# Fan-assisted rear door cooler for server racks

## Who needs it and why
Data centres are filling racks with servers that heat the room faster than its air conditioning can follow. They want a rack's rear door that cools the exhaust with water, using its own fans.

## Goals
- Remove 45 kW with exhaust at 50 °C and water at 18 °C, returning air at 27 °C or cooler.
- Keep 70% of that cooling with one fan stopped.
- Change a fan from the aisle, with the door shut and the servers running.
- Clean the coil in place.
- Take the door off and rehang it with a lift trolley.
- Show its state in the aisle and report by Modbus.

## Fits and limits
- Rack: 42U, with a flat rear face 600 mm wide and 2,075 mm high. Its opening is 500 mm wide, from 80 to 2,000 mm up. Fixing holes can be added.
- Racks stand side by side, 600 mm apart. Everything stays within the face's outline.
- At most 310 mm out from the rack's face, and 60 mm into the rack.
- Opens 90° beside a like door that is shut, and 100° alone.
- Dry mass: 90 kg at most.

## Services
- Treated water, 5 m³/h, 6 bar; at most 70 kPa lost in the door. It must hold three times the working pressure.
- G1 hoses with 60° cones (BS 5200), available with either kind of end. They must not be able to be crossed.
- 230 V through an IEC 60320 C14 inlet, 1 kW at most.

## Use and safety
- Indoors, running day and night. The site keeps the water above the dew point.
- No 12 mm finger can reach a fan blade.
- Key lock. The open door takes a 250 N push at its handle against its stop.

## Business
- 800 a year.
- Middle price: buyers compare it with other ways to cool a rack, but reliability comes first.

# The design

**How much air, and how many fans**

The heat sets the air. Cooling from 50 to 27 °C at 45 kW takes 45,000 / (1.18 × 1,007 × 23) = 1.65 m³/s, or 5,930 m³/h at the fans. The air must also be pulled through a water coil's fins, so I want fans that hold pressure. Axial fans are thinner, but weak against a dense coil, and they blow straight at whoever stands in the aisle. I take backward-curved centrifugal fans, which turn the air sideways.

A bought EC fan of 225 mm diameter and 99 mm depth moves 810 CFM, or 1,376 m³/h, in free air. Four give 5,504, which is too little even with no coil. Three larger ones would leave only 67% with one stopped. Five give 6,880 in free air, and I estimate 6,290 through the coil. They draw 5 × 170 = 850 W.

They stand in a column at a pitch of 392 mm, so that they draw evenly on a tall coil. Each inlet ring reaches 2 mm into its impeller's mouth with a 2 mm running gap. Between the fins and the rings lies a chamber 45 mm deep. A solid cover closes the front, and the air leaves through slotted grilles at both sides and a slotted floor.

**A coil that fits behind the opening**

The fins fill a face of 444 × 1,779 mm and are 60 mm deep. Folded copper foil, 0.05 mm thick at a pitch of 0.8, gives 92 strips × 556 fins × 2 × 15.5 × 60 mm = 95 m². Water at 83 l/min warms by 7.8 K, so the mean temperature difference is about 15 K. The coil then needs 2.9 kW/K, or 31 W/m²K, which is modest for such narrow passages.

Round tubes expanded into aluminium plate fins would be lighter and cheaper. They need a fin die and a long expander. A soldered core needs only folded foil, sawn flat tube, a clamp and an oven, so I can make it in the shop. I pay for that in mass: about 22 kg of fins and 20 kg of tubes.

There are 88 tubes, 10 × 4 mm with 0.6 mm walls. Water falls through the 44 beside the fans into a bottom tank and rises through the 44 beside the servers, so it runs against the air. Each tube passes 23 mm², which gives 1.4 m/s. Taken as a clamped strip 8.8 mm wide, a tube's flat sees 0.6 × 8.8² / (2 × 0.6²) = 65 MPa at 6 bar and 194 at 18 bar. Soft copper would yield, so the core is soldered at 260 °C, which should leave the tubes hard. Pipes and fittings are torch-brazed to the headers beforehand.

The supply ends in a swivel nut and the return in a male union, so the hoses can't be crossed. A 3 mm steel stay holds both ends against the hoses' side pull. Each header has a vent at the top, and the tank has a drain.

**Swinging 118 kg between two neighbours**

A pivot at the rear corner fails in a row: the door's side is 92 mm deep, and at 90° it would stand 88 mm inside the next door. I put the pivot in the front corner, 16 mm from the side. The latch side then has to pass the next door, whose side stands 302 mm from our centreline. A square side would swing out to 303, so I lean it in by 2° and it reaches 300, or 301 over the rivet heads. Beside a like door it opens 95°. Alone, a stop pin meets the end of a slot at 110°.

This pivot has two costs. At 90° the door's back still covers 49 mm of the opening, and the hose stay 120. And the hinge side slides across the rack's face as it shuts, which would drag a foam gasket, so that side gets a trailing EPDM lip. The other three sides have foam, squeezed from 28 to about 20 mm.

Full of water, and counted with its brackets, the door weighs about 118 kg, or 1,160 N, and I put all of that on the lower arm. That arm is S355, 10 mm thick and 44 wide, and reaches 93 mm: 1,160 × 93 / 733 = 147 MPa, against 213 allowed. The upper pivot takes only side load, about 1,160 × 282 / 1,996 = 164 N.

A 250 N push at the handle becomes 250 × 547 / 40 = 3,420 N on one stop pin. The worst pin, the upper one, has a lever of 7.5 mm and sees 151 MPa.

Both brackets' feet point up. The upper one's bolts therefore lie above the door and come out whether it is shut or open. The door then rises 35 mm off the lower pin, on a trolley under its bottom cap.

**Latch**

A bought swing handle with a lock lifts 30° and turns 90°. Its cam hooks into a keeper on the rack, and ramps on both catch the door before the side gasket touches. A hatch in the rear flange lets the keeper in, and a driver to the handle's screws.

**Making 800 a year**

Shell, grilles and housing are DC01 sheet, 1.5 mm thick. Each grille has 214 slots, so a turret punch with a slot tool suits them, followed by a press brake and powder coat. Screw and rivet holes stay clear of bends, and clinch nuts replace threads in thin sheet. The inlet rings, 4,000 a year, are drawn. Cover, coil sides and brackets are laser-cut. Brass fittings are turned, the union and nut from 41 mm hexagon bar.

I buy the fans, their switches, handle, valves, probes, C14 inlet, mains cord, 12 V supply and connectors. A control board sets the fan speeds, reads the probes, lights three lamps in the cover and speaks Modbus.

**Order of assembly**

Braze the headers and tank, stack and solder the core, add its sides and test it under water. Clinch and weld the shell, coat it and press in the bushes. Fit handle, rings and electrical tray, then grilles, coil, caps and housing ends. The fans go in from the front on their brackets, then guard panels, stay, seals and cover. On site, the door goes onto the lower pin and the upper bracket follows.

**Check against the brief**

The model below still lacks the lighter core and the guards behind the cover, and can't be released without them.

- 45 kW, air at 27 °C or cooler: to be tested; I estimate 55 kW at full flow.
- 70% with one fan stopped: to be tested. There are no flaps, so some air runs back; I estimate four fifths.
- Fan change from the aisle: missed. It takes two cover screws, a plug and six bracket screws; but the whole door is switched off meanwhile, so the running servers lose their cooling. Fixed guards over every fan and live mains part must let the other four run, and keep a hand in the empty bay from the blades next to it; their shape has to be worked out and their drag tested. Each fan has its own two-pole switch in the fan wall, level with its socket, so that its plug needn't be pulled live when the others run on.
- Coil cleaned in place: met. Two guard panels come straight off. The upper one needs the stay off, and so the hoses undone.
- Removal by trolley, after draining: not shown. The door's underside is level with the foot of the rack's face, so the buyer must tell us what room a platform has beneath it. There are no carrying handles. Shut, the door leaves no way for a strap behind it, so it must be opened and strapped to the trolley's mast before the upper bracket comes off, or it could topple.
- State and Modbus: provided, to be tested.
- Within the rack's face: met by the door itself, 597 mm over the rivet heads and 2,074 to the top of the upper foot. Only 35 mm is left above the door, so it comes with a mains cord whose plug is angled and stands at most 33 mm over the inlet's face: 2,041 + 33 = 2,074. The cables on its top must keep within the same 35 mm; their route and clips aren't in the model yet.
- Depth: met, 281 mm out and 50 in.
- Opening: alone met, 110°. Beside a like door it is drawn for 95°, but the rivet heads pass that door by only 1 mm. The tolerances of sheet, pivots and rack spacing have to be added up, and the latch side leaned in further if they come to more.
- Dry mass of 90 kg: missed. It is 111 kg with its brackets, mostly because of the copper core. A bought core of round copper tubes in aluminium plate fins must replace it and save 111 − 90 = 21 kg, plus the weight of the new fan guards; its cooling and pressure losses have to be worked out.
- Water loss: to be tested; I estimate 59 kPa. The 22 mm bores are the fastest place, at 3.6 m/s.
- Three times the working pressure: to be tested, above all at the soldered joints.
- Hoses can't be crossed: met.
- C14 and 1 kW: met, 850 W or 3.7 A for the fans, and some 15 W more for the controls.
- Fingers: met. Grille slots are 6.5 mm high, floor slots 6 wide, and the one small window in each grille 10 wide. The cover's bottom notch is 16 mm high, but the lowest fan's bracket stands between it and the blades. From the rear, the coil bars the way.
- Key lock: met.
- Running day and night: open. The fans' rated life, and the wear of the copper pipes at 2.7 m/s, must be worked out before release.
- 250 N push: the pin's 151 MPa calls for a weldable steel that yields at 252 or more, by the arm's factor, and its grade has yet to be fixed; I estimate 200 MPa in the arm, to be tested.
- Middle price: not costed. The copper core is the risk.

design.py (build123d, millimetres) builds the pieces and their assembly, and ends with product, the parts list, where each made piece names the folder of its shop programs. Its other words: bodies: what moves as one, the first standing still; joins: how the copies of a body hold; joints: a tree, each at 0 in the pose drawn; after: joints that move first; holds_by: the pair that keeps a setting, or hand, or load; stops: copies that meet at the end of a range; cables: drawn only; order: each copy with the way it comes from, and how far; show: about six seconds of the product at work; stands: false if it is held, hung or bolted down; mounted: what a wall, door or bench holds; part_of: the larger machine; yearly: how many are made in a year; spec: the ratings, loads, sizes and flows of such a product; tools: tool points with their payload. Part 1 of 2:

FILE: design.py
"""Fan-assisted rear door cooler for a 42U rack, 600 wide. The door's back lies at y = 0."""
from itertools import cycle
from math import cos, degrees, radians, tan

from build123d import *


# Sheet
T, THIN, STOUT, BEND_R = 1.5, 1.0, 3.0, 1.5
SETBACK = BEND_R + T + 1  # a plate's edge stops short of its flanges' bends
FLANGE_H = 24
CLEAR = {3: 3.4, 4: 4.5, 5: 5.5, 6: 6.6, 8: 9}
SEAT = {3: 4.2, 4: 5.4, 5: 6.4, 6: 8.7}  # holes for clinch nuts, which are pressed in from the side away from the screw's head
RIVET_HOLE, LAP_HOLE = 3.1, 3.3  # a rivet through a welded lap has more play

# Shell
HEIGHT, HALF = 2040, 298
WALL_Y, RAKE_X, RAKE, RAKE_R, CORNER_R = -118, 193, 13, 40, 4.5
LAP_Y = WALL_Y + T  # the sides lap behind the fan wall
LEAN = 2  # the latch side leans in, to swing past the next door of a row
RETURN_X = 228  # inner edge of the rear flanges
END_Z = 13  # rivets and screws from the door's ends
CAP_RIVET_Y = (-82, -11)
STRIP_X, STRIP_Y, STRIP_Z, STRIP_L = 291, 15, 272, 1420
RACK_Y = 22  # the face of the rack, or of its adaptor frame, round an opening 500 wide from z = 80 to 2000

# Fans
FAN_PITCH = 392
FAN_Z = [198 + i * FAN_PITCH for i in range(5)]
OCTAGON, OCTAGON_FLAT, RING_RIVET_R = 215, 85, 114.5
FAN_D, FAN_L, MOTOR_PCD, MOTOR_L, BLADES = 225, 99, 58, 22, 7
RING_D, RING_BORE, RING_H, RING_BELL, RING_LAP = 246, 146, 22.5, 18, 2
MOTOR_Y = LAP_Y + THIN - RING_H + RING_LAP - FAN_L  # level with the grilles' lips
BRACKET_T, BRACKET_X, BRACKET_RIB, BRACKET_LEG, BRACKET_FOOT_X, BRACKET_BOLT, BRACKET_END = 2, 98, 18, 125, 50, 145, 158
EAR_X, EAR_W, EAR_RISE, LEAD_HOLE = 113.5, 28, 105, (30, -BRACKET_LEG, 16)
SOCKET_X, SOCKET_RISE, SOCKET_CUT = 82, 176, (36, 18)
SWITCH_CUT, SWITCH_L = (30, 22), 24
TIE_HOLE_X, TIE_HOLE_DROP = 149, 140
HARNESS_D, FAN_LEAD_D, LEAD_TIE_RISE = 13, 6, 75

# Fan housing
GRILLE_X, KNEE_Y, NOSE_X, NOSE_Y, HOUSING_R = 179, -176, 130, -235, 6
GRILLE_FOOT_X, GRILLE_LIP_X, LIP_SCREW_X = 163, 100, 108
SLOT_Z, SLOT_W, SLOT_PITCH, SLOTS, SLOT_MARGIN = 30, 6.5, 9, 214, 7
PATCH_SLOTS, PATCH_Y = range(127, 135), -143
FLOOR_SLOT_W, FLOOR_SLOT_PITCH, FLOOR_SLOTS = 6, 11, 31
TRAY_Z, TOP_Z = 1956, HEIGHT - T

# Cover
COVER_X, COVER_Y, WING = 100, -258, (117, NOSE_Y - T)
NOTCH_W, NOTCH_H = 52, 16
BADGE_W, BADGE_H, BADGE_Z = 147, 46, 1955
LAMPS = [(1620, 20), (1600, 14), (1584.5, 10)]  # height, diameter
LAMP_Z, DIFFUSER, LAMP_SCREW_X, SPACER_H = 1602, (50, 64, 8), 18, 4
TAB_X, TAB_Y, PEG_X, TOP_PEG_X, PEG_Y, PEG_L = 92, -210, 60, 35, -218, 6

# Coil
TUBES, TUBE_W, TUBE_T, TUBE_WALL, TWIN = 22, 10, 4, 0.6, 13  # tubes in a row; twin: between the two rows of one header
FIN_H, FIN_DEPTH, FIN_T, FIN_PITCH, FINS, TIERS, FIN_Z = 15.5, 60, 0.05, 0.8, 556, 4, 120
TUBE_PITCH = FIN_H + TUBE_T  # the stack is clamped to this while it is soldered
COIL_X, COIL_Y, ROW = (TUBES * TUBE_PITCH + FIN_H) / 2, -40, 17
TUBE_X = [(i - (TUBES - 1) / 2) * TUBE_PITCH for i in range(TUBES)]
TANK_D, HEADER_D, HEADER_WALL, BRAZE_GAP = 70, 42, 1.5, 0.1
TANK_Z, TANK_DIP, HEADER_DIP = 80, 14, 13.5  # dip: from the axis to a tube's end
PLUG_SPIGOT, PLUG_RIM, PLUG_BOSS, PLUG_BOSS_D, PLUG_THREAD, PLUG_HOLE = 5, 3, 6, 20, 8.5, 10.5
HEADER_X = COIL_X - PLUG_BOSS - PLUG_RIM
SUPPLY, RETURN = Vector(-9 * TUBE_PITCH, COIL_Y - ROW, 1980), Vector(-4 * TUBE_PITCH, COIL_Y + ROW, 1940)  # where the pipes leave the headers
R18_D, R18_PITCH = 9.73, 0.907  # Rp 1/8, ISO 7
VALVE_X, BOSS_D, BOSS_H, BOSS_HOLE, BOSS_SPIGOT = 180, 18, 13, 14, 4
RISER_D, RISER_DIP, RISER_TOP = 16, 17, 2017  # the vents' caps stand out of the top cap
DRAIN_TILT, DRAIN_WINDOW, DRAIN_Z = 45, (44, 30), 39  # the drain's cap stands out of the door's back
COIL_FLANGE_X, COIL_SCREW_X, COIL_SCREW_Z = 248, 240, 95

# The door's back
GUARD_Y, GUARD_H, GUARD_LIP, GUARD_SCREW_DROP = THIN, 573, 11.5, 240
GUARD_SLOT, GUARD_PITCH, GUARD_ROWS = (100, 9), (108, 12), 46
STAY_X, STAY_H, STAY_RIB = 215, 56, 20
STAY_Z = FIN_Z + 2 * (GUARD_H + 1) + STAY_H
GUARD_Z = [z + GUARD_H / 2 for z in (FIN_Z, FIN_Z + GUARD_H + 1, STAY_Z + 1)]
APRON_Y, APRON_EAR_Z, APRON_H = GUARD_Y + T, 25, (FIN_Z - 1, HEIGHT - STAY_Z - GUARD_H - 2)  # below, above
GASKET_X, GASKET_W, GASKET_H, SEAL_Z = 269, 14, 28, (60, 2016)
WIPER = [(-288, 0), (-272, 0), (-272, 2), (-277, 2), (-262, 25), (-263.5, 26), (-279.5, 2), (-288, 2)]  # section of the hinge side's seal
GASKET_L = SEAL_Z[1] - SEAL_Z[0], GASKET_X + 258  # at the side, at the ends

# Water connections
# G1 with 60 degree cones, BS 5200. Supply: a cone in a swivel nut, for a male hose end. Return: a male seat, so that the hoses can't be crossed
PIPE_D, PIPE_WALL, PIPE_R, PIPE_Y, PIPE_DIP = 28, 1.2, 42, 42, 13
SUPPLY_END_Z, RETURN_END_Z = STAY_Z + 18.5, STAY_Z + 4
G1_D, G1_PITCH, G1_CORE, G1_ROOT, G1_L, G1_LEAD, G1_RELIEF = 33.25, 2.309, 30.75, 30.29, 15, 1.5, 4
G1_SEAT, G1_BORE, G1_CONE = 28.7, 22, 30
UNION_AF, UNION_HEX, UNION_L, UNION_NECK, UNION_SOCKET = 41, 16, 50, 34, 18
TAIL_TIP, COLLAR_D, COLLAR_Z, SHANK_D, SHANK_L, TAIL_SPIGOT = 23.5, 30, 11.5, 26.5, 20, 10  # the long shank keeps the braze away from the nut
NUT_LIP, NUT_BORE, NUT_NECK = 5, SHANK_D + 0.3, 40
SEAT_L, NOSE_L = ((big - small) / 2 / tan(radians(G1_CONE)) for big, small in ((G1_SEAT, G1_BORE), (COLLAR_D, TAIL_TIP)))
UNION = Vector(RETURN.X, PIPE_Y, RETURN_END_Z + UNION_SOCKET - UNION_L)
TAIL = Vector(SUPPLY.X, PIPE_Y, SUPPLY_END_Z - SHANK_L - COLLAR_Z)
NUT = TAIL + (0, 0, COLLAR_Z - G1_L - G1_RELIEF)

# Hinges
PIVOT_X, PIVOT_Y, SWING = -282, -81, 110  # in the front corner, which so stays within the rack's width
PIN_D, PIN_L, PIN_NOSE, PIN_TIP = 12, 36, 8, 6
STOP_L, STOP_R, STOP_ANGLE, STOP_PLAY = 24, 40, -14, 1
ARM_T, ARM_R, ARM_KNEE, ARM_WAIST, ARM_X = 10, 11, (12, 12), 60, (-1, 21)
FOOT_W, FOOT_H, FOOT_X, FOOT_BOLT_Z, BOLT_PITCH, WELD_LAND = 80, 56, 24, 42, 50, 7.5
SHELF_Z, SHELF_T, LIFT_PLAY, DOOR_LIFT = 20, 4, 3, 35
BUSH_D, BUSH_L, BUSH_RIM_D, BUSH_RIM, BUSH_LEAD = 16, 8, 20, 2.5, 1.5
BUSH_FIT, JOURNAL_D = BUSH_D + 0.06, PIN_D - 0.2
ARM_Z, ARM_L = SHELF_Z - BUSH_RIM - ARM_T, RACK_Y - ARM_T - PIVOT_Y
STOP = Vector(STOP_R, 0).rotate(Axis.Z, STOP_ANGLE)

# Handle and latch
HANDLE_X, HANDLE_Z = 264.5, 1041
DISH_W, DISH_TOP, DISH_L, DISH_H, POCKET_Y = 34, 25, 160, 9, -7
LEVER_W, LEVER_L, LEVER_FACE, LEVER_PIVOT, LEVER_LIFT, LOCK_Z, LOCK_D = 24, 136, -22, -14, 30, -97, 18
CUT_W, CUT_TOP, CUT_L = 25, 12, 132  # swing handle cut-out
SPINDLE_D, SQUARE, CAM_Y, CAM_T, CAM_L, CAM_W = 20, 8, 30, 5, 33, 20
CAM_LEAD, CAM_LAND, CAM_HUB, CAM_WASHER_T = 20, 1.5, SPINDLE_D / 2 + 1, 2
KEEPER_T, KEEPER_H, KEEPER_Z, KEEPER_HOOK, KEEPER_NOTCH, KEEPER_RAMP = 5, 45, HANDLE_Z - 60, 12, (10, 24), (7, 12)
HATCH_X = (231, GASKET_X - 1)  # lets in the keeper, and a driver for the handle's screws
SHUT = -round(degrees((RACK_Y - KEEPER_T - STRIP_Y) / (STRIP_X - PIVOT_X)), 2)  # pushed past its latch, the door lands on the keeper's foot

# Electrics
BOARD_T, CONTROL_BOARD, CONTROL_HOLES, STANDOFF_H = 1.6, (90, 60), (80, 50), 8
TERMINALS, SUPPLY_UNIT, CONTROL, DATA_TIE = (Vector(x, -175, TRAY_Z + T) for x in (-75, 0, 95, 158))  # the tie takes the site's cables
TERMINAL_HOLES, SUPPLY_HOLES, INLET_HOLES, SENSOR_HOLES, EAR_T = 54, 39, 40, 76, 2.5
INLET, INLET_CUT, DATA_PORT = Vector(-120, -170, TOP_Z), (27, 47), Vector(120, -170, TOP_Z)
CONNECTORS = {"supply": (-38, 0), "fans": (-16, 23), "probes": (16, 23), "lights": (-16, -23), "data": (38, 0), "site": (38, 13)}
GROMMET_HOLE, LIGHT_LEAD_X, LIGHT_CLIP_Z = 16, -50, (1880, 1660)
ROOM_SENSOR, RACK_SENSOR = Vector(153, WALL_Y, 1213), Vector(60, APRON_Y, 1975)

# Ways that a piece's z axis may point
UP, DOWN, FRONT, REAR, RIGHT, LEFT = Rot(), Rot(0, 180, 0), Rot(90, 0, 0), Rot(-90, 0, 0), Rot(0, 90, 0), Rot(0, -90, 0)
BASE = (Align.CENTER, Align.CENTER, Align.MIN)
SIDES = (1, -1)


def rake_y(x):
    return LAP_Y + (abs(x) - RAKE_X) * tan(radians(RAKE))


def lean_x(y):
    return HALF - (y - rake_y(HALF)) * tan(radians(LEAN))


def facing(way, points):
    return [Pos(point) * way for point in points]


def pair(x, y, z, centre=(0, 0, 0)):
    return [Vector(centre) + Vector(side * x, y, z) for side in SIDES]


def moved(points, x=0, y=0, z=0):
    return [Vector(point) + Vector(x, y, z) for point in points]


HANDLE = Pos(HANDLE_X, rake_y(HANDLE_X), HANDLE_Z) * Rot(0, 0, RAKE)
CAM = (HANDLE * Pos(0, CAM_Y, 0)).position
ENDS = (END_Z, HEIGHT - END_Z)

# Fixings, each on the face that its head bears on or enters
RING_RIVETS_AT = PolarLocations(RING_RIVET_R, 4).locations
RING_RIVETS = [(at.position.X, WALL_Y, z + at.position.Y) for z in FAN_Z for at in RING_RIVETS_AT]
GRILLE_RIVETS = [(GRILLE_FOOT_X + 5, WALL_Y, z) for z in FAN_Z]
CAP_RIVETS = [Pos(lean_x(y), y, z) * Rot(0, 0, LEAN) * RIGHT for z in ENDS for y in CAP_RIVET_Y]
BRACKET_SCREWS = [(0, WALL_Y, z + side * BRACKET_BOLT) for z in FAN_Z for side in SIDES]
EAR_SCREWS = [p for z in FAN_Z for side in SIDES for p in pair(LIP_SCREW_X, NOSE_Y, z + side * EAR_RISE)]
END_SCREWS = [p for z in ENDS for p in pair(80, WALL_Y, z)]
LIP_SCREWS = [p for z in ENDS for p in pair(LIP_SCREW_X, NOSE_Y, z)]
TRAY_SCREWS = pair(136, WALL_Y, TRAY_Z - 11)
COIL_SCREWS = [p for z in (COIL_SCREW_Z, HEIGHT - COIL_SCREW_Z) for p in pair(COIL_SCREW_X, 0, z)]
GUARD_SCREWS = [p for z in GUARD_Z for side in SIDES for p in pair(COIL_SCREW_X, 0, z + side * GUARD_SCREW_DROP)]
PLUGS = [(COIL_X, COIL_Y, TANK_Z), (COIL_X, SUPPLY.Y, SUPPLY.Z), (COIL_X, RETURN.Y, RETURN.Z)]
STAY = Vector(0, GUARD_Y, STAY_Z)
STAY_SCREWS = pair(COIL_SCREW_X, 0, STAY_Z - STAY_H / 2 - STOUT)
FLANGE_SCREWS = COIL_SCREWS + GUARD_SCREWS + STAY_SCREWS
COVER_SCREWS, INLET_SCREWS, TERMINAL_SCREWS = pair(PEG_X, PEG_Y, TOP_Z), pair(INLET_HOLES / 2, 0, 0, INLET), pair(TERMINAL_HOLES / 2, 0, 0, TERMINALS)
PEGS = pair(PEG_X, PEG_Y, 0) + pair(TOP_PEG_X, PEG_Y, TOP_Z - T)
HANDLE_SCREWS = [HANDLE * Pos(0, 0, z) * REAR for z in (DISH_TOP - 6.5, DISH_TOP - DISH_L + 7)]
MOTOR_SCREWS = PolarLocations(MOTOR_PCD / 2, 4, 45).locations
SENSOR_SCREWS = [ROOM_SENSOR + (0, 0, side * SENSOR_HOLES / 2) for side in SIDES], pair(SENSOR_HOLES / 2, 0, 0, RACK_SENSOR)
STANDOFFS = [p for side in SIDES for p in pair(CONTROL_HOLES[0] / 2, side * CONTROL_HOLES[1] / 2, -T, CONTROL)]
SOCKETS = [(SOCKET_X - 10 * (z == FAN_Z[-1]), WALL_Y, z + SOCKET_RISE) for z in FAN_Z]  # the top one gives way to a grommet
SWITCHES = [(-SOCKET_X, WALL_Y, z + SOCKET_RISE) for z in FAN_Z]
GROMMETS = [(105, WALL_Y, 1925), (147, WALL_Y, 1925), *pair(60, WALL_Y, 1995)]
HARNESS_TIES = [Vector(TIE_HOLE_X, LAP_Y, z - TIE_HOLE_DROP + 28 * (z == FAN_Z[3])) for z in FAN_Z[1:]]  # one gives way to the probe
EARTHS = [Pos(-130, -175, TRAY_Z + T), Pos(-120, WALL_Y, 1985) * FRONT, Pos(-60, -150, TOP_Z - T) * DOWN, Pos(0, -243, TOP_Z) * DOWN]  # tray, wall, top, cover
DRAIN = Rot(DRAIN_TILT, 0, 0) * Pos(VALVE_X, 0, -TANK_D / 2) * DOWN
VALVE_SEATS = [Pos(VALVE_X, row.Y, RISER_TOP) for row in (SUPPLY, RETURN)] + [Pos(0, COIL_Y, TANK_Z) * DRAIN]


def bent_line(points, radii):
    """Straights through the points, with an arc at each corner."""
    at = points[0]
    for a, b, c, r in zip(points, points[1:], points[2:], radii):
        into, out = (b - a).normalized(), (c - b).normalized()
        reach = r * tan(radians(into.get_angle(out) / 2))
        Line(at, b - into * reach)
        at = TangentArc(b - into * reach, b + out * reach, tangent=into) @ 1
    Line(at, points[-1])


def folded(points, t, length, plane=Plane.XY, radii=(BEND_R,)):
    """Folded sheet. The points run along one face, and the metal lies to their left. The radii are inside ones, in turn."""
    points = [Vector(p) for p in points]
    normals = [(b - a).normalized().rotate(Axis.Z, 90) for a, b in zip(points, points[1:])]
    others = [p + (m + n) * t / (1 + m.dot(n)) for p, m, n in zip(points, normals[:1] + normals, normals + normals[-1:])]
    turns_left = [m.cross(n).Z > 0 for m, n in zip(normals, normals[1:])]
    with BuildPart() as sheet:
        with BuildSketch(plane):
            with BuildLine():
                bent_line(points, [r + t if left else r for left, r in zip(turns_left, cycle(radii))])
                bent_line(others, [r if left else r + t for left, r in zip(turns_left, cycle(radii))])
                Line(points[0], others[0])
                Line(points[-1], others[-1])
            make_face()
        extrude(amount=length, dir=plane.z_dir)
    return sheet.part


def flange(start, end, height=FLANGE_H, t=T):
    """A flange that rises from a plate to the left of the way from start to end."""
    way = Vector(end) - Vector(start)
    plane = Plane(Vector(end), x_dir=way.rotate(Axis.Z, -90), z_dir=-way)
    return folded([(-2 * SETBACK, 0), (0, 0), (0, height)], t, way.length, plane)


def pierce(d, places, t=T):
    with Locations(*places):
        Cylinder(d / 2, 2 * t + 0.2, mode=Mode.SUBTRACT)


def left_hand(part):
    return part.mirror(Plane.YZ)


# ---- Shell


def make_fan_wall():
    with BuildPart() as wall:
        with BuildSketch(Plane.XZ.offset(-WALL_Y)):
            Rectangle(2 * GRILLE_X, HEIGHT, align=(Align.CENTER, Align.MIN))
            with Locations(*[(0, z) for z in FAN_Z]):
                Rectangle(OCTAGON, OCTAGON, mode=Mode.SUBTRACT)
            chamfer(vertices(Select.LAST), (OCTAGON - OCTAGON_FLAT) / 2)
            with Locations(*[(x, z) for x, _, z in SOCKETS]):
                Rectangle(*SOCKET_CUT, mode=Mode.SUBTRACT)
            with Locations(*[(x, z) for x, _, z in SWITCHES]):
                Rectangle(*SWITCH_CUT, mode=Mode.SUBTRACT)
        extrude(amount=-T)
        pierce(RIVET_HOLE, facing(FRONT, RING_RIVETS))
        pierce(LAP_HOLE, facing(FRONT, [p for rivet in GRILLE_RIVETS for p in pair(*rivet)]))
        pierce(CLEAR[4], facing(FRONT, END_SCREWS + HARNESS_TIES))
        pierce(CLEAR[6], facing(FRONT, [ROOM_SENSOR]))
        pierce(GROMMET_HOLE, facing(FRONT, GROMMETS))
        pierce(4, [EARTHS[1]])
        for size, screws in (3, SENSOR_SCREWS[0]), (4, TRAY_SCREWS), (6, BRACKET_SCREWS):
            pierce(SEAT[size], facing(FRONT, screws))
    return wall.part


def shell_side(rear_x):
    """Lap behind the fan wall, raked strip, side and rear flange."""
    section = [(GRILLE_FOOT_X, LAP_Y), (RAKE_X, LAP_Y), (HALF, rake_y(HALF)), (rear_x, 0), (RETURN_X, 0)]
    with BuildPart() as side:
        add(folded(section, T, HEIGHT, radii=[RAKE_R, CORNER_R, CORNER_R]))
        pierce(LAP_HOLE, facing(FRONT, moved(GRILLE_RIVETS, y=T)))
        pierce(SEAT[5], facing(FRONT, FLANGE_SCREWS[::2]))
    return side.part


def cut_hatch(x0, x1):
    with Locations((x0, 0, HANDLE_Z + DISH_TOP - DISH_L / 2)):
        Box(x1 - x0, 4 * T, DISH_L + 8, align=(Align.MIN, Align.CENTER, Align.CENTER), mode=Mode.SUBTRACT)


def make_latch_side():
    with BuildPart() as side:
        add(shell_side(lean_x(0)))
        with Locations(HANDLE * Pos(0, 0, CUT_TOP - CUT_L / 2)):
            Box(CUT_W, 4 * T, CUT_L, mode=Mode.SUBTRACT)
        cut_hatch(COIL_X, HATCH_X[1])
        pierce(RIVET_HOLE, CAP_RIVETS)
        pierce(CLEAR[4], HANDLE_SCREWS)
    return side.part


def make_hinge_side():
    corner_x = CORNER_R + T + 1 - HALF
    corner, inward = Vector(corner_x, rake_y(corner_x)), Vector(0, 2 * T).rotate(Axis.Z, -RAKE)
    with BuildPart() as side:
        add(left_hand(shell_side(HALF)))
        with BuildSketch(Plane.XY.offset(-SHELF_Z), Plane.XY.offset(HEIGHT - SHELF_Z)):  # room for the pivot arms
            Polygon(corner - inward, corner + inward, (-COIL_FLANGE_X, -2 * T), (-COIL_FLANGE_X, T), (-HALF - 1, T), (-HALF - 1, corner.Y - inward.Y),
                    align=None)
        extrude(amount=2 * SHELF_Z, mode=Mode.SUBTRACT)
    return side.part

def make_cap(top):
    """Closes one end of the shell. Its apron closes the back as far as the fins, and carries an end gasket."""
    front_y, rear_y, side_y, apron_h = LAP_Y + SETBACK, -SETBACK, CAP_RIVET_Y[0] - 5, APRON_H[top]
    right = [(RAKE_X, front_y), *[(lean_x(y) - T - SETBACK, y) for y in (side_y, rear_y)]]
    inside = T / cos(radians(LEAN))
    with BuildPart() as cap:
        with BuildSketch():
            Polygon(*right, (-COIL_X, rear_y), (-COIL_X, front_y + 7), (-RAKE_X, front_y), align=None)
        extrude(amount=T)
        add(flange((3 - GRILLE_FOOT_X, LAP_Y), (GRILLE_FOOT_X - 3, LAP_Y)))
        add(flange(*[(lean_x(y) - inside, y) for y in (side_y, -CORNER_R - T)]))
        add(flange((COIL_X - 6, APRON_Y), (6 - COIL_X, APRON_Y), apron_h))
        with Locations((0, GUARD_Y, APRON_EAR_Z)):
            Box(2 * COIL_FLANGE_X, T, apron_h - APRON_EAR_Z, align=(Align.CENTER, Align.MIN, Align.MIN))
        pierce(RIVET_HOLE, [rivet * Pos(0, 0, -T) for rivet in CAP_RIVETS[:2]])
        pierce(SEAT[4], facing(FRONT, moved(END_SCREWS[:2], y=T)))
        pierce(CLEAR[5], facing(FRONT, moved(COIL_SCREWS[:2], y=GUARD_Y)))
        if top:
            mirror(about=Plane.XY, mode=Mode.REPLACE)
            for pipe in SUPPLY, RETURN:
                with Locations(Pos(pipe.X, GUARD_Y, pipe.Z + PIPE_D / 2 + 1 - HEIGHT) * DOWN):
                    Box(PIPE_D + 2, 4 * T, apron_h, align=BASE, mode=Mode.SUBTRACT)
            pierce(BOSS_D, [(VALVE_X, row.Y, 0) for row in (SUPPLY, RETURN)])
            pierce(SEAT[3], facing(FRONT, moved(SENSOR_SCREWS[1], z=-HEIGHT)))
            pierce(CLEAR[6], facing(FRONT, moved([RACK_SENSOR], z=-HEIGHT)))
        else:
            with Locations((VALVE_X, GUARD_Y, DRAIN_Z)):
                Box(DRAIN_WINDOW[0], 4 * T, DRAIN_WINDOW[1], mode=Mode.SUBTRACT)
    return cap.part

def make_latch_strip():
    """Carries the side gasket. Its upstand narrows the gap at the latch side, and is the shut door's stop."""
    with BuildPart() as strip:
        add(folded([(GASKET_X, 0), (STRIP_X, 0), (STRIP_X, STRIP_Y)], T, STRIP_L, Plane.XY.offset(STRIP_Z)))
        with Locations((GASKET_X, 0, SEAL_Z[0])):
            Box(STRIP_X - SETBACK - GASKET_X, T, GASKET_L[0], align=Align.MIN)
    return strip.part


# ---- Fan housing


def make_grille():
    nose, knee = Vector(NOSE_X, NOSE_Y), Vector(GRILLE_X, KNEE_Y)
    along = (knee - nose).normalized()
    across = along.rotate(Axis.Z, 90) * 4
    start = nose + along * SLOT_MARGIN
    with BuildPart() as grille:
        add(folded([(GRILLE_LIP_X, NOSE_Y), nose, knee, (GRILLE_X, WALL_Y), (GRILLE_FOOT_X, WALL_Y)], T, HEIGHT,
                   radii=[HOUSING_R, HOUSING_R, HOUSING_R / 2]))
        with Locations(*[(0, NOSE_Y, z) for z in FAN_Z]):  # lets the fans out
            Box(FAN_D + 7, 4 * T, 120, mode=Mode.SUBTRACT)
        with Locations((GRILLE_X, (PATCH_Y + WALL_Y) / 2 - 1, SLOT_Z + PATCH_SLOTS[-1] * SLOT_PITCH - 4)):
            Box(4 * T, 10, 20, mode=Mode.SUBTRACT)
        pierce(RIVET_HOLE, facing(FRONT, GRILLE_RIVETS))
        pierce(SEAT[4], facing(FRONT, EAR_SCREWS[::2]))
        pierce(CLEAR[4], facing(FRONT, LIP_SCREWS[::2]))
        for rows, end_y in (PATCH_SLOTS, PATCH_Y), ([i for i in range(SLOTS) if i not in PATCH_SLOTS], WALL_Y - SLOT_MARGIN):
            with BuildSketch(*[Plane.XY.offset(SLOT_Z + i * SLOT_PITCH) for i in rows]):
                Polygon(start + across, start - across, (GRILLE_X + 4, KNEE_Y - 4), (GRILLE_X + 4, end_y), (GRILLE_X - 4, end_y), align=None)
            extrude(amount=SLOT_W, mode=Mode.SUBTRACT)
    return grille.part


def housing_plate():
    right = [(NOSE_X + 2, NOSE_Y + T + SETBACK), (GRILLE_X - 2, KNEE_Y + 1), (GRILLE_X - 2, WALL_Y - SETBACK)]
    with BuildPart() as plate:
        with BuildSketch():
            Polygon(*right, *[(-x, y) for x, y in reversed(right)], align=None)
        extrude(amount=T)
    return plate.part


def housing_end(screw_z):
    with BuildPart() as end:
        add(housing_plate())
        add(flange((GRILLE_FOOT_X - 3, WALL_Y), (3 - GRILLE_FOOT_X, WALL_Y)))
        for x in (LIP_SCREW_X, -LIP_SCREW_X):
            add(flange((x - 12, NOSE_Y + T), (x + 12, NOSE_Y + T)))
        pierce(CLEAR[4], facing(FRONT, moved(END_SCREWS[:2], z=screw_z - END_Z)))
        pierce(SEAT[4], facing(FRONT, pair(LIP_SCREW_X, NOSE_Y + T, screw_z)))
    return end.part


def make_housing_floor():
    rear_y, slope = WALL_Y - 12, (KNEE_Y - NOSE_Y) / (GRILLE_X - NOSE_X)
    with BuildPart() as floor:
        add(housing_end(END_Z))
        with BuildSketch():
            for i in range(FLOOR_SLOTS):
                x = (i - (FLOOR_SLOTS - 1) / 2) * FLOOR_SLOT_PITCH
                front_y = max(TAB_Y + 2, NOSE_Y + 14 + round((abs(x) - NOSE_X) * slope))
                with Locations((x, (front_y + rear_y) / 2)):
                    Rectangle(FLOOR_SLOT_W, rear_y - front_y)
        extrude(amount=T, mode=Mode.SUBTRACT)
        pierce(4, PEGS[:2])
    return floor.part


def make_housing_top():
    with BuildPart() as top:
        add(housing_end(TOP_Z - ENDS[1]))
        with Locations((INLET.X, INLET.Y, 0)):
            Box(*INLET_CUT, 4 * T, mode=Mode.SUBTRACT)
        for d, points in (GROMMET_HOLE, [DATA_PORT]), (SEAT[3], INLET_SCREWS), (SEAT[4], COVER_SCREWS), (4, [EARTHS[2].position, *PEGS[2:]]):
            pierce(d, moved(points, z=-TOP_Z), 2 * T)
        mirror(about=Plane.XY, mode=Mode.REPLACE)
    return top.part


def make_tray():
    """Carries the electrics, above the topmost slot."""
    level = -TRAY_Z - T
    with BuildPart() as tray:
        add(housing_plate())
        for screw in TRAY_SCREWS:
            add(flange((screw.X + 24, WALL_Y), (screw.X - 24, WALL_Y), 20))
        mirror(about=Plane.XY, mode=Mode.REPLACE)
        pierce(CLEAR[4], facing(FRONT, moved(TRAY_SCREWS, z=level)))
        pierce(SEAT[3], moved(STANDOFFS + TERMINAL_SCREWS, z=level))
        pierce(4, moved([EARTHS[0].position], z=level))
        pierce(CLEAR[3], pair(SUPPLY_HOLES / 2, 0, level, SUPPLY_UNIT))
        pierce(CLEAR[4], moved([DATA_TIE], z=level))
    return tray.part


def make_cover():
    tabs = [(-TAB_X, TAB_X, HEIGHT, -1), (NOTCH_W / 2, TAB_X, T, 1), (-TAB_X, -NOTCH_W / 2, T, 1)]
    with BuildPart() as cover:
        add(folded([(-WING[0], WING[1]), (-COVER_X, COVER_Y), (COVER_X, COVER_Y), WING], T, HEIGHT, radii=[HOUSING_R]))
        with Locations((0, COVER_Y, 0)):
            Box(NOTCH_W, 4, 2 * NOTCH_H, mode=Mode.SUBTRACT)
        for x0, x1, z, way in tabs:
            with Locations(((x0 + x1) / 2, COVER_Y, z)):
                Box(x1 - x0 + 4, 4, 2 * SETBACK, mode=Mode.SUBTRACT)
            plane = Plane((x0 if way > 0 else x1, 0, z), x_dir=(0, 1, 0), z_dir=(way, 0, 0))
            add(folded([(COVER_Y, 2 * SETBACK), (COVER_Y, 0), (TAB_Y, 0)], T, x1 - x0, plane))
        pierce(CLEAR[4], moved(PEGS, z=T) + COVER_SCREWS)
        pierce(4, [EARTHS[3]])
        for z, d in LAMPS:
            pierce(d, facing(FRONT, [(0, COVER_Y, z)]))
    return cover.part


def make_badge():
    with BuildPart() as badge:
        Box(BADGE_W, BADGE_H, THIN, align=BASE)
    return badge.part


def make_diffuser():
    with BuildPart() as diffuser:
        Box(*DIFFUSER, align=BASE)
        pierce(3, pair(LAMP_SCREW_X, 0, 0), DIFFUSER[2])
    return diffuser.part


# ---- Fans


def make_inlet_ring():
    """Bell mouth. It stands through the fan wall's octagon, on a flange behind the wall."""
    lip = RING_BORE / 2
    with BuildPart() as ring:
        with BuildSketch(Plane.XZ):
            with BuildLine():
                for z in (0, THIN):
                    bent_line([Vector(RING_D / 2, z), Vector(lip + z, z), Vector(lip + z, RING_H)], [RING_BELL + THIN - z])
                Line((RING_D / 2, 0), (RING_D / 2, THIN))
                Line((lip, RING_H), (lip + THIN, RING_H))
            make_face()
        revolve(axis=Axis.Z)
        pierce(RIVET_HOLE, RING_RIVETS_AT)
    return ring.part


def make_fan_bracket():
    """A ribbed hood that guards its fan. Its legs stand on the wall, and its ears on the grilles' lips, so that it can't sway either way."""
    rise, half_w, rib_y = WALL_Y - MOTOR_Y, BRACKET_X - SETBACK - 1, EAR_RISE - EAR_W / 2 - 3
    half = [(BRACKET_LEG, 0), (BRACKET_LEG, rise), (BRACKET_END, rise)]
    plane = Plane((half_w, 0, 0), x_dir=(0, -1, 0), z_dir=(-1, 0, 0))
    taper = [(half_w, BRACKET_RIB + 2), (half_w, rise), (BRACKET_FOOT_X, rise), (BRACKET_FOOT_X, rise - 12)]
    with BuildPart() as bracket:
        add(folded(half[::-1] + [(-y, z) for y, z in half], BRACKET_T, 2 * half_w, plane))
        with BuildSketch(Plane.XZ):
            Polygon(*taper, align=None)
            mirror(about=Plane.YZ)
        extrude(amount=BRACKET_END, both=True, mode=Mode.SUBTRACT)
        with Locations((0, 0, -BRACKET_T)):
            for side in SIDES:
                add(flange((side * BRACKET_X, -side * rib_y), (side * BRACKET_X, side * rib_y), BRACKET_RIB, BRACKET_T))
        with BuildSketch():
            with GridLocations(0, 2 * EAR_RISE, 1, 2):
                Rectangle(2 * EAR_X, EAR_W)
        extrude(amount=-BRACKET_T)
        pierce(CLEAR[4], [*MOTOR_SCREWS, Pos(0, -LEAD_TIE_RISE), *GridLocations(2 * LIP_SCREW_X, 2 * EAR_RISE, 2, 2).locations], BRACKET_T)
        pierce(CLEAR[6], [(0, side * BRACKET_BOLT, rise) for side in SIDES], BRACKET_T)
        pierce(GROMMET_HOLE, facing(REAR, [LEAD_HOLE]), BRACKET_T)
    return bracket.part


def make_fan_motor():
    with BuildPart() as motor:
        Cylinder(40, MOTOR_L - 2, align=BASE)
        Cylinder(10, 2 * MOTOR_L, align=BASE)
        with Locations(*MOTOR_SCREWS):
            Cylinder(2, 9, align=BASE, mode=Mode.SUBTRACT)
    return motor.part


def make_impeller():
    rim, eye, rim_z, skin = FAN_D / 2, RING_BORE / 2 + THIN + 2, FAN_L - 22, 2.5
    with BuildPart() as impeller:
        with BuildSketch(Plane.XY.offset(MOTOR_L)):
            with BuildLine():
                RadiusArc((eye - 4, 0), Vector(rim - 2, 0).rotate(Axis.Z, 42), 110)
                offset(amount=skin, side=Side.LEFT)
            blade = make_face(mode=Mode.PRIVATE)
            with PolarLocations(0, BLADES):
                add(blade)
        extrude(amount=FAN_L - MOTOR_L - 8)
        with BuildSketch(Plane.XZ):
            Polygon((eye + 1, FAN_L), (eye + 7, FAN_L - 14), (rim + 5, rim_z), (rim + 5, FAN_L), align=None)
        revolve(axis=Axis.Z, mode=Mode.SUBTRACT)
        with BuildSketch(Plane.XZ):
            with BuildLine():
                ThreePointArc((eye, FAN_L), (eye + 9, FAN_L - 17), (rim, rim_z - 1))
                ThreePointArc((eye + skin, FAN_L), (eye + 11, FAN_L - 14), (rim, rim_z + skin))
                Line((eye, FAN_L), (eye + skin, FAN_L))
                Line((rim, rim_z - 1), (rim, rim_z + skin))
            make_face()
        revolve(axis=Axis.Z)
        with Locations((0, 0, MOTOR_L)):
            Cylinder(rim, skin, align=BASE)
            Cylinder(46, 40, align=BASE)
            Cylinder(10.05, MOTOR_L + 0.05, align=BASE, mode=Mode.SUBTRACT)
    return impeller.part


# ---- Coil: water falls through the front rows into the tank, and rises through the rear rows, against the air


def make_fin():
    with BuildPart() as fin:
        with BuildSketch(Plane.XZ):
            with Locations((-FIN_T / 2, 0)):
                Rectangle((FINS - 1) * FIN_PITCH + FIN_T, FIN_H, align=Align.MIN)
            with Locations(*[((i + 0.5) * FIN_PITCH, FIN_H / 2 - (-1) ** i * FIN_T) for i in range(FINS - 1)]):
                Rectangle(FIN_PITCH - FIN_T, FIN_H, mode=Mode.SUBTRACT)
        extrude(amount=-FIN_DEPTH)
    return fin.part


def make_tube(row):
    with BuildPart() as tube:
        with BuildSketch():
            SlotOverall(TUBE_W, TUBE_T, rotation=90)
            offset(amount=-TUBE_WALL, mode=Mode.SUBTRACT)
        extrude(amount=row.Z - HEADER_DIP - TANK_Z - TANK_DIP)
    return tube.part


def twin_rows(*middles):
    return [y + side * TWIN / 2 for y in middles for side in SIDES]


def slotted_pipe(d, rows, way):
    """A header with a slot for each tube on one side."""
    with BuildPart() as pipe:
        with BuildSketch(Plane.XZ):
            with Locations((0, -way * (d - HEADER_WALL) / 2)):
                Rectangle(2 * HEADER_X, HEADER_WALL)
        revolve(axis=Axis.X)
        with BuildSketch():
            with Locations(*[(x, y) for x in TUBE_X for y in rows]):
                SlotOverall(TUBE_W + BRAZE_GAP, TUBE_T + BRAZE_GAP, rotation=90)
        extrude(amount=way * d, mode=Mode.SUBTRACT)
    return pipe.part


def make_tank():
    with BuildPart() as tank:
        add(slotted_pipe(TANK_D, twin_rows(-ROW, ROW), 1))
        pierce(BOSS_HOLE, [DRAIN], BOSS_SPIGOT)
    return tank.part


def make_header(row):
    with BuildPart() as header:
        add(slotted_pipe(HEADER_D, twin_rows(0), -1))
        for d, place in (PIPE_D, Pos(row.X, 0, 0) * REAR), (RISER_D, Pos(VALVE_X, 0, 0)):
            with Locations(place):
                Cylinder((d + BRAZE_GAP) / 2, HEADER_D, align=BASE, mode=Mode.SUBTRACT)
    return header.part


def make_riser(row):
    return make_ring(RISER_D, BOSS_HOLE, RISER_TOP - row.Z - RISER_DIP)


def make_plug(d):
    """Shuts a header's end, and takes the screw that holds it to the coil side."""
    with BuildPart() as plug:
        Cylinder(PLUG_BOSS_D / 2, PLUG_BOSS, align=BASE)
        with Locations((0, 0, PLUG_BOSS)):
            Cylinder(d / 2, PLUG_RIM, align=BASE)
            Cylinder((d - BRAZE_GAP) / 2 - HEADER_WALL, PLUG_RIM + PLUG_SPIGOT, align=BASE)
        Cylinder(3, PLUG_THREAD, align=BASE, mode=Mode.SUBTRACT)
        Cylinder(2.5, PLUG_HOLE, align=BASE, mode=Mode.SUBTRACT)
    return plug.part


def make_pipe(row, end_z):
    with BuildPart() as pipe:
        with BuildLine(Plane.YZ):
            FilletPolyline((PIPE_DIP, 0), (PIPE_Y - row.Y, 0), (PIPE_Y - row.Y, end_z - row.Z), radius=PIPE_R)
        with BuildSketch(Plane.XZ.offset(-PIPE_DIP)):
            Circle(PIPE_D / 2)
            Circle(PIPE_D / 2 - PIPE_WALL, mode=Mode.SUBTRACT)
        sweep()
    return pipe.part


def make_union():
    socket_d, socket_z = PIPE_D + BRAZE_GAP, UNION_L - UNION_SOCKET
    with BuildPart() as union:
        with BuildSketch(Plane.XY.offset(G1_L + G1_RELIEF)):
            RegularPolygon(UNION_AF / 2, 6, major_radius=False)
        extrude(amount=UNION_HEX)
        Cylinder(G1_D / 2, G1_L, align=BASE)
        chamfer(union.edges().sort_by(Axis.Z)[0], G1_LEAD)
        Cylinder(COLLAR_D / 2, UNION_L, align=BASE)
        with Locations((0, 0, socket_z)):
            Cylinder(UNION_NECK / 2, UNION_SOCKET, align=BASE)
            Cylinder(socket_d / 2, UNION_SOCKET, align=BASE, mode=Mode.SUBTRACT)
        Cylinder(G1_BORE / 2, UNION_L, align=BASE, mode=Mode.SUBTRACT)
        Cone(G1_SEAT / 2, G1_BORE / 2, SEAT_L, align=BASE, mode=Mode.SUBTRACT)
    return union.part


def make_cone_tail():
    with BuildPart() as tail:
        Cone(TAIL_TIP / 2, COLLAR_D / 2, NOSE_L, align=BASE)
        with Locations((0, 0, NOSE_L)):
            Cylinder(COLLAR_D / 2, COLLAR_Z - NOSE_L, align=BASE)
        with Locations((0, 0, COLLAR_Z)):
            Cylinder(SHANK_D / 2, SHANK_L, align=BASE)
            Cylinder((PIPE_D - BRAZE_GAP) / 2 - PIPE_WALL, SHANK_L + TAIL_SPIGOT, align=BASE)
        Hole(G1_BORE / 2)
    return tail.part


def make_swivel_nut():
    """Hangs on the tail's collar. Its round neck turns in the stay."""
    with BuildPart() as nut:
        with BuildSketch():
            RegularPolygon(UNION_AF / 2, 6, major_radius=False)
        extrude(amount=G1_L)
        Cylinder(NUT_NECK / 2, G1_L + G1_RELIEF + NUT_LIP, align=BASE)
        Cylinder(G1_D / 2, G1_L, align=BASE, mode=Mode.SUBTRACT)
        Cylinder(G1_CORE / 2, G1_L + G1_RELIEF, align=BASE, mode=Mode.SUBTRACT)
        Hole(NUT_BORE / 2)
    return nut.part


def make_valve_boss():
    with BuildPart() as boss:
        Cylinder(BOSS_D / 2, BOSS_H, align=BASE)
        Cylinder((BOSS_HOLE - BRAZE_GAP) / 2, 2 * BOSS_SPIGOT)
        Hole(R18_D / 2)
    return boss.part


def make_valve():
    with BuildPart() as valve:
        with BuildSketch():
            RegularPolygon(6, 6, major_radius=False)
        extrude(amount=6)
        Cylinder(5, 24, align=BASE)
        with Locations((0, 0, -7)):
            Cylinder(R18_D / 2, 7, align=BASE)
    return valve.part

def make_coil_side():
    with BuildPart() as plate:
        add(folded([(COIL_FLANGE_X, THIN), (COIL_X, THIN), (COIL_X, round(rake_y(COIL_X)) + 3)], THIN, HEIGHT - 6, Plane.XY.offset(3)))
        cut_hatch(*HATCH_X)
        pierce(CLEAR[5], facing(REAR, FLANGE_SCREWS[::2]))
        pierce(CLEAR[6], facing(RIGHT, PLUGS[:1]))
        pierce(CLEAR[6] + 1.4, facing(RIGHT, PLUGS[1:]))  # room for the tubes to grow
    return plate.part


def make_guard():
    """One of three panels, which come off for cleaning the fins. Its lips keep air from passing round their ends."""
    slots = [Wire.make_rect(*GUARD_SLOT).moved(place) for place in GridLocations(*GUARD_PITCH, 4, GUARD_ROWS).locations]
    outline = Wire.make_rect(2 * COIL_FLANGE_X, GUARD_H - 2 * SETBACK)
    with BuildPart() as guard:
        extrude(Face(outline, slots), amount=THIN, dir=(0, 0, 1))
        for side in SIDES:
            add(flange((side * (COIL_X - 3), side * GUARD_H / 2), (side * (3 - COIL_X), side * GUARD_H / 2), GUARD_LIP, THIN))
        pierce(CLEAR[5], GridLocations(2 * COIL_SCREW_X, 2 * GUARD_SCREW_DROP, 2, 2).locations)
    return guard.part


def make_pipe_stay():
    """Takes the hoses' side pull from the union and the swivel nut to the shell."""
    reach, end = PIPE_Y - STAY.Y, STAY_X
    depth, shoulder = reach + UNION_AF / 2 + 9, RETURN.X + SUPPLY.X + end
    with BuildPart() as stay:
        add(folded([(depth, 0), (0, 0), (0, -STAY_H)], STOUT, 2 * COIL_FLANGE_X, Plane.YZ.offset(-COIL_FLANGE_X), [STOUT]))
        with BuildSketch(mode=Mode.PRIVATE) as kept:
            Polygon((-end, 0), (end, 0), (end, STAY_RIB), (shoulder, STAY_RIB), (shoulder, depth), (-end, depth), align=None)
            fillet(kept.vertices().filter_by(lambda corner: corner.Y > 0), 5)
            with Locations(*[(pipe.X, reach) for pipe in (SUPPLY, RETURN)]):
                RegularPolygon(UNION_AF / 2 + 0.5, 6, major_radius=False, mode=Mode.SUBTRACT)
        with BuildSketch():
            Rectangle(2 * COIL_FLANGE_X, 2 * depth)
            add(kept.sketch, mode=Mode.SUBTRACT)
        extrude(amount=-3 * STOUT, mode=Mode.SUBTRACT)
        pierce(CLEAR[5], facing(REAR, moved(STAY_SCREWS, z=-STAY_Z)), STOUT)
    return stay.part


def make_gasket(length):
    """Soft open-cell polyurethane, drawn free: the rack's face squeezes it from 28 to 20."""
    with BuildPart() as gasket:
        Box(GASKET_W, GASKET_H, length, align=(Align.CENTER, Align.MIN, Align.CENTER))
    return gasket.part


def make_wiper_seal():
    """The hinge side slides across the rack's face as it shuts. This lip, drawn free, trails there and gives by 4."""
    with BuildPart() as seal:
        with BuildSketch():
            Polygon(*WIPER, align=None)
        extrude(amount=GASKET_L[0])
    return seal.part

# ---- Hinges


def make_hinge_shelf():
    """The stop pin runs in its slot, and meets the end when the door is wide open."""
    x0, x1 = T - HALF, -RETURN_X + 2
    inside = T / cos(radians(RAKE))
    with BuildPart() as shelf:
        with BuildSketch() as plan:
            Polygon((x0, -T), (x0, rake_y(x0) + inside), (x1, rake_y(x1) + inside), (x1, -T), align=None)
            fillet(plan.vertices().group_by(Axis.X)[0], CORNER_R + 1)
            with BuildLine(mode=Mode.PRIVATE):
                track = CenterArc((PIVOT_X, PIVOT_Y), STOP_R, STOP_ANGLE, SWING - degrees(STOP_PLAY / STOP_R))
            SlotArc(track, PIN_D + 2 * STOP_PLAY, mode=Mode.SUBTRACT)
        extrude(amount=SHELF_T)
        pierce(BUSH_D, [(PIVOT_X, PIVOT_Y, 0)], SHELF_T)
    return shelf.part


def make_bush():
    with BuildPart() as bush:
        Cylinder(BUSH_RIM_D / 2, BUSH_RIM, align=BASE)
        Cylinder(BUSH_FIT / 2, BUSH_RIM + BUSH_L, align=BASE)
        chamfer(bush.edges().sort_by(Axis.Z)[-1], 0.5)
        Hole(PIN_D / 2)
        Cone(PIN_D / 2 + BUSH_LEAD, PIN_D / 2, BUSH_LEAD, align=BASE, mode=Mode.SUBTRACT)
    return bush.part


def make_pivot_pin():
    with BuildPart() as pin:
        Cylinder(PIN_D / 2, ARM_T, align=BASE)
        Cylinder(JOURNAL_D / 2, PIN_L - PIN_NOSE, align=BASE)
        with Locations((0, 0, PIN_L - PIN_NOSE)):
            Cone(JOURNAL_D / 2, PIN_TIP / 2, PIN_NOSE, align=BASE)
    return pin.part


def make_pivot_arm():
    """Its knee leaves room for the open door's front corner."""
    left, right = ARM_X
    with BuildPart() as arm:
        with BuildSketch():
            Polygon((0, 0), STOP, (right, ARM_WAIST), (right, ARM_L), (left, ARM_L), (left, ARM_WAIST), ARM_KNEE, align=None)
            offset(amount=ARM_R)
            split(bisect_by=Plane.XZ.offset(-ARM_L))
        extrude(amount=ARM_T)
        pierce(PIN_D, [Vector(), STOP], ARM_T)
    return arm.part


def make_pivot_foot():
    """Both feet point up, so that the upper one's bolts lie above the door and go in while it is shut and latched."""
    with BuildPart() as foot:
        with BuildSketch():
            RectangleRounded(FOOT_W, FOOT_H, 3, align=(Align.CENTER, Align.MIN))
            with Locations(*pair(BOLT_PITCH / 2, FOOT_BOLT_Z, 0)):  # two M8 into the rack, in round holes, so that it can't slip
                Circle(CLEAR[8] / 2, mode=Mode.SUBTRACT)
        extrude(amount=ARM_T / 2, both=True)
    return foot.part


# ---- Latch


def make_handle_dish():
    with BuildPart() as dish:
        with Locations((0, 0, DISH_TOP)):
            Box(DISH_W, DISH_H, DISH_L, align=(Align.CENTER, Align.MAX, Align.MAX))
            Box(DISH_W, -LEVER_FACE - 3, DISH_TOP - LEVER_W / 2 - 1, align=(Align.CENTER, Align.MAX, Align.MAX))
        chamfer(dish.edges().group_by(Axis.Y)[0].sort_by(Axis.Z)[-1], 6)
        with Locations((0, 0, CUT_TOP - CUT_L / 2)):
            Box(CUT_W - 0.6, 12, CUT_L - 0.6, align=(Align.CENTER, Align.MIN, Align.CENTER))
        with BuildSketch(Plane.XZ.offset(-POCKET_Y)):
            Circle(LEVER_W / 2 + 3)
            Rectangle(LEVER_W + 0.6, DISH_L, align=(Align.CENTER, Align.MAX))
        extrude(amount=-LEVER_FACE, mode=Mode.SUBTRACT)
        pierce(SPINDLE_D + 0.2, [REAR], 12)
        with Locations(*[HANDLE.inverse() * screw * DOWN for screw in HANDLE_SCREWS]):
            Cylinder(2, 6, align=BASE, mode=Mode.SUBTRACT)
    return dish.part


def make_handle_spindle():
    with BuildPart() as spindle:
        with Locations(Pos(0, POCKET_Y, 0) * REAR):
            Cylinder(SPINDLE_D / 2, CAM_Y - POCKET_Y, align=BASE)
            Box(SQUARE, SQUARE, CAM_Y + CAM_T - 0.2 - POCKET_Y, align=BASE)
        with Locations((0, LEVER_PIVOT, 0)):
            Cylinder(4, SQUARE, rotation=(0, 90, 0))
            Box(SQUARE, POCKET_Y - LEVER_PIVOT, SQUARE, align=(Align.CENTER, Align.MIN, Align.CENTER))
        pierce(5, facing(REAR, [(0, CAM_Y + CAM_T, 0)]), 12)
    return spindle.part


def make_handle_lever():
    heel = (POCKET_Y - LEVER_PIVOT) * tan(radians(LEVER_LIFT / 2))
    with BuildPart() as lever:
        with BuildSketch(Plane.XZ.offset(-POCKET_Y)):
            with Locations((0, LEVER_W / 4 - LEVER_L / 2)):
                SlotOverall(LEVER_L + LEVER_W / 2, LEVER_W, rotation=90)
        extrude(amount=POCKET_Y - LEVER_FACE)
        fillet(lever.edges().group_by(Axis.Y)[0], 2.5)
        with Locations(Pos(0, POCKET_Y, heel) * Rot(LEVER_LIFT, 0, 0)):  # heel that stops the lift
            Box(2 * LEVER_W, 10, LEVER_W, align=(Align.CENTER, Align.MIN, Align.MIN), mode=Mode.SUBTRACT)
        with Locations((0, LEVER_PIVOT - 4.2, 2)):
            Box(SQUARE + 0.2, 14, 18, align=(Align.CENTER, Align.MIN, Align.CENTER), mode=Mode.SUBTRACT)
        pierce(LOCK_D, facing(FRONT, [(0, LEVER_FACE, LOCK_Z)]), 11.9)
    return lever.part


def make_lock_barrel():
    with BuildPart() as barrel:
        Cylinder(LOCK_D / 2, 12.5, align=BASE)
        Box(1.5, 7, 8, mode=Mode.SUBTRACT)
    return barrel.part


def make_cam():
    with BuildPart() as cam:
        with BuildSketch() as plan:
            Rectangle(CAM_W, CAM_L, align=(Align.CENTER, Align.MIN))
            fillet(plan.vertices().group_by(Axis.Y)[-1], 3)
            Circle(CAM_W / 2)
            Rectangle(SQUARE + 0.2, SQUARE + 0.2, mode=Mode.SUBTRACT)
        extrude(amount=CAM_T)
        with Locations(Pos(CAM_W / 2, CAM_HUB, CAM_LAND) * Rot(0, CAM_LEAD, 0)):  # lead-in that draws the door shut
            Box(2 * CAM_W, CAM_L, CAM_T, align=(Align.CENTER, Align.MIN, Align.MIN), mode=Mode.SUBTRACT)
    return cam.part


def make_keeper():
    hook_y = CAM.Y - 0.1
    with BuildPart() as keeper:
        add(folded([(STRIP_X + 2, RACK_Y), (CAM.X, RACK_Y), (CAM.X, hook_y - KEEPER_HOOK)], KEEPER_T, KEEPER_H, radii=[KEEPER_T]))
        fillet(keeper.edges().filter_by(Axis.X).group_by(Axis.Y)[0], 3)
        with Locations((CAM.X, hook_y, KEEPER_H)):
            Box(4 * KEEPER_T, KEEPER_NOTCH[0], KEEPER_NOTCH[1], align=(Align.CENTER, Align.MIN, Align.MAX), mode=Mode.SUBTRACT)
        with BuildSketch(Plane.YZ):
            Polygon((hook_y, KEEPER_H), (hook_y - KEEPER_RAMP[0], KEEPER_H), (hook_y, KEEPER_H - KEEPER_RAMP[1]), align=None)
        extrude(amount=HALF, mode=Mode.SUBTRACT)
        pierce(CLEAR[6], facing(FRONT, [(CAM.X + 24, RACK_Y, KEEPER_H / 2 + side * 12) for side in SIDES]), KEEPER_T)  # two M6 into the rack
    return keeper.part


# ---- Electrics


def make_board(size, holes):
    with BuildPart() as board:
        with BuildSketch():
            Rectangle(*size)
            with Locations(*holes):
                Circle(1.6, mode=Mode.SUBTRACT)
        extrude(amount=BOARD_T)
    return board.part


def make_control_board():
    return make_board(CONTROL_BOARD, GridLocations(*CONTROL_HOLES, 2, 2).locations)


def make_light_board():
    return make_board(DIFFUSER[:2], pair(LAMP_SCREW_X, 0, 0))


def make_eared_box(size, holes):
    """A bought unit with a fixing ear at each end."""
    with BuildPart() as unit:
        Box(size[0], size[1], EAR_T, align=BASE)
        Box(holes - 10, size[1], size[2], align=BASE)
        pierce(CLEAR[3], pair(holes / 2, 0, 0), EAR_T)
    return unit.part


def make_air_probe():
    with BuildPart() as probe:
        add(make_eared_box((86, 17, 10), SENSOR_HOLES))
        with Locations(DOWN):  # leads its cable through the sheet
            Cylinder(3, 5, align=BASE)
    return probe.part


def make_power_supply():
    with BuildPart() as unit:
        Box(62, 51, 28, align=BASE)
        pierce(3, pair(SUPPLY_HOLES / 2, 0, 0), 6)
    return unit.part


def make_mains_inlet():
    with BuildPart() as inlet:
        Box(INLET_HOLES + 8, INLET_CUT[1] + 8, EAR_T, align=BASE)
        with Locations((0, 0, -28)):
            Box(INLET_CUT[0] - 0.4, INLET_CUT[1] - 0.4, 28, align=BASE)
        with Locations((0, -15, EAR_T)):
            Box(19, 12, 1.5, align=BASE)
        with BuildSketch(Plane.XY.offset(EAR_T)) as mouth:  # IEC 60320 C14
            with Locations((0, 12)):
                Rectangle(24.25, 16.3)
            chamfer(mouth.vertices().group_by(Axis.Y)[-1], 4.5)
        extrude(amount=-18, mode=Mode.SUBTRACT)
        for x, y, length in (-7, 10, 12), (7, 10, 12), (0, 14, 15):
            with Locations((x, y, EAR_T - 18)):
                Box(2, 4, length, align=BASE)
        pierce(CLEAR[3], pair(INLET_HOLES / 2, 0, 0), EAR_T)
    return inlet.part


def make_fan_socket():
    length, width = SOCKET_CUT
    with BuildPart() as socket:
        Box(length + 4, width + 4, 12, align=BASE)
        with Locations((0, 0, -16)):
            Box(length - 0.3, width - 0.3, 16, align=BASE)
        with Locations((0, 0, -T - 2)):
            Box(length + 1, 8, 2, align=BASE)
        with Locations((0, 0, -16)):
            Box(length - 2.7, width - 2.7, 16, align=BASE, mode=Mode.SUBTRACT)
    return socket.part


def make_fan_switch():
    """Cuts off its fan's socket, so that the plug isn't pulled live."""
    length, width = SWITCH_CUT
    with BuildPart() as switch:
        Box(length + 2, width + 3, 2, align=BASE)
        Box(length - 6, width - 6, 6, align=BASE)
        with Locations((0, 0, -SWITCH_L)):
            Box(length - 0.3, width - 0.3, SWITCH_L, align=BASE)
        with Locations((0, 0, -T - 2)):
            Box(length + 1, 8, 2, align=BASE)
    return switch.part


def make_grommet(t):
    with BuildPart() as grommet:
        Cylinder(GROMMET_HOLE / 2 + 2.5, 2, align=BASE)
        Cylinder(GROMMET_HOLE / 2, 2 * t)
        with Locations(Pos(0, 0, -t) * DOWN):
            Cone(GROMMET_HOLE / 2 + 1, GROMMET_HOLE / 2 - 1, 2.5, align=BASE)
        Hole(5)
    return grommet.part


def make_cable_clip(bundle, pad):
    with BuildPart() as clip:
        Box(pad, pad, 1.5, align=BASE)
        with Locations(Pos(0, 0, bundle / 2 + 2) * FRONT):
            Cylinder(bundle / 2 + 1, 4)
            Cylinder(bundle / 2, 4, mode=Mode.SUBTRACT)
    return clip.part


def make_cable_tie(bundle, t):
    with BuildPart() as tie:
        add(make_cable_clip(bundle, 8))
        with Locations(DOWN):
            Cylinder(CLEAR[4] / 2 - 0.1, t, align=BASE)
        with Locations(Pos(0, 0, -t) * DOWN):
            Cone(CLEAR[4] / 2 + 0.5, 1, 4, align=BASE)
    return tie.part


def make_water_probe():
    with BuildPart() as probe:
        with Locations((0, 0, HEADER_D / 2)):
            Box(30, 12, 10)
        Cylinder(HEADER_D / 2, 30, rotation=(0, 90, 0), mode=Mode.SUBTRACT)
    return probe.part
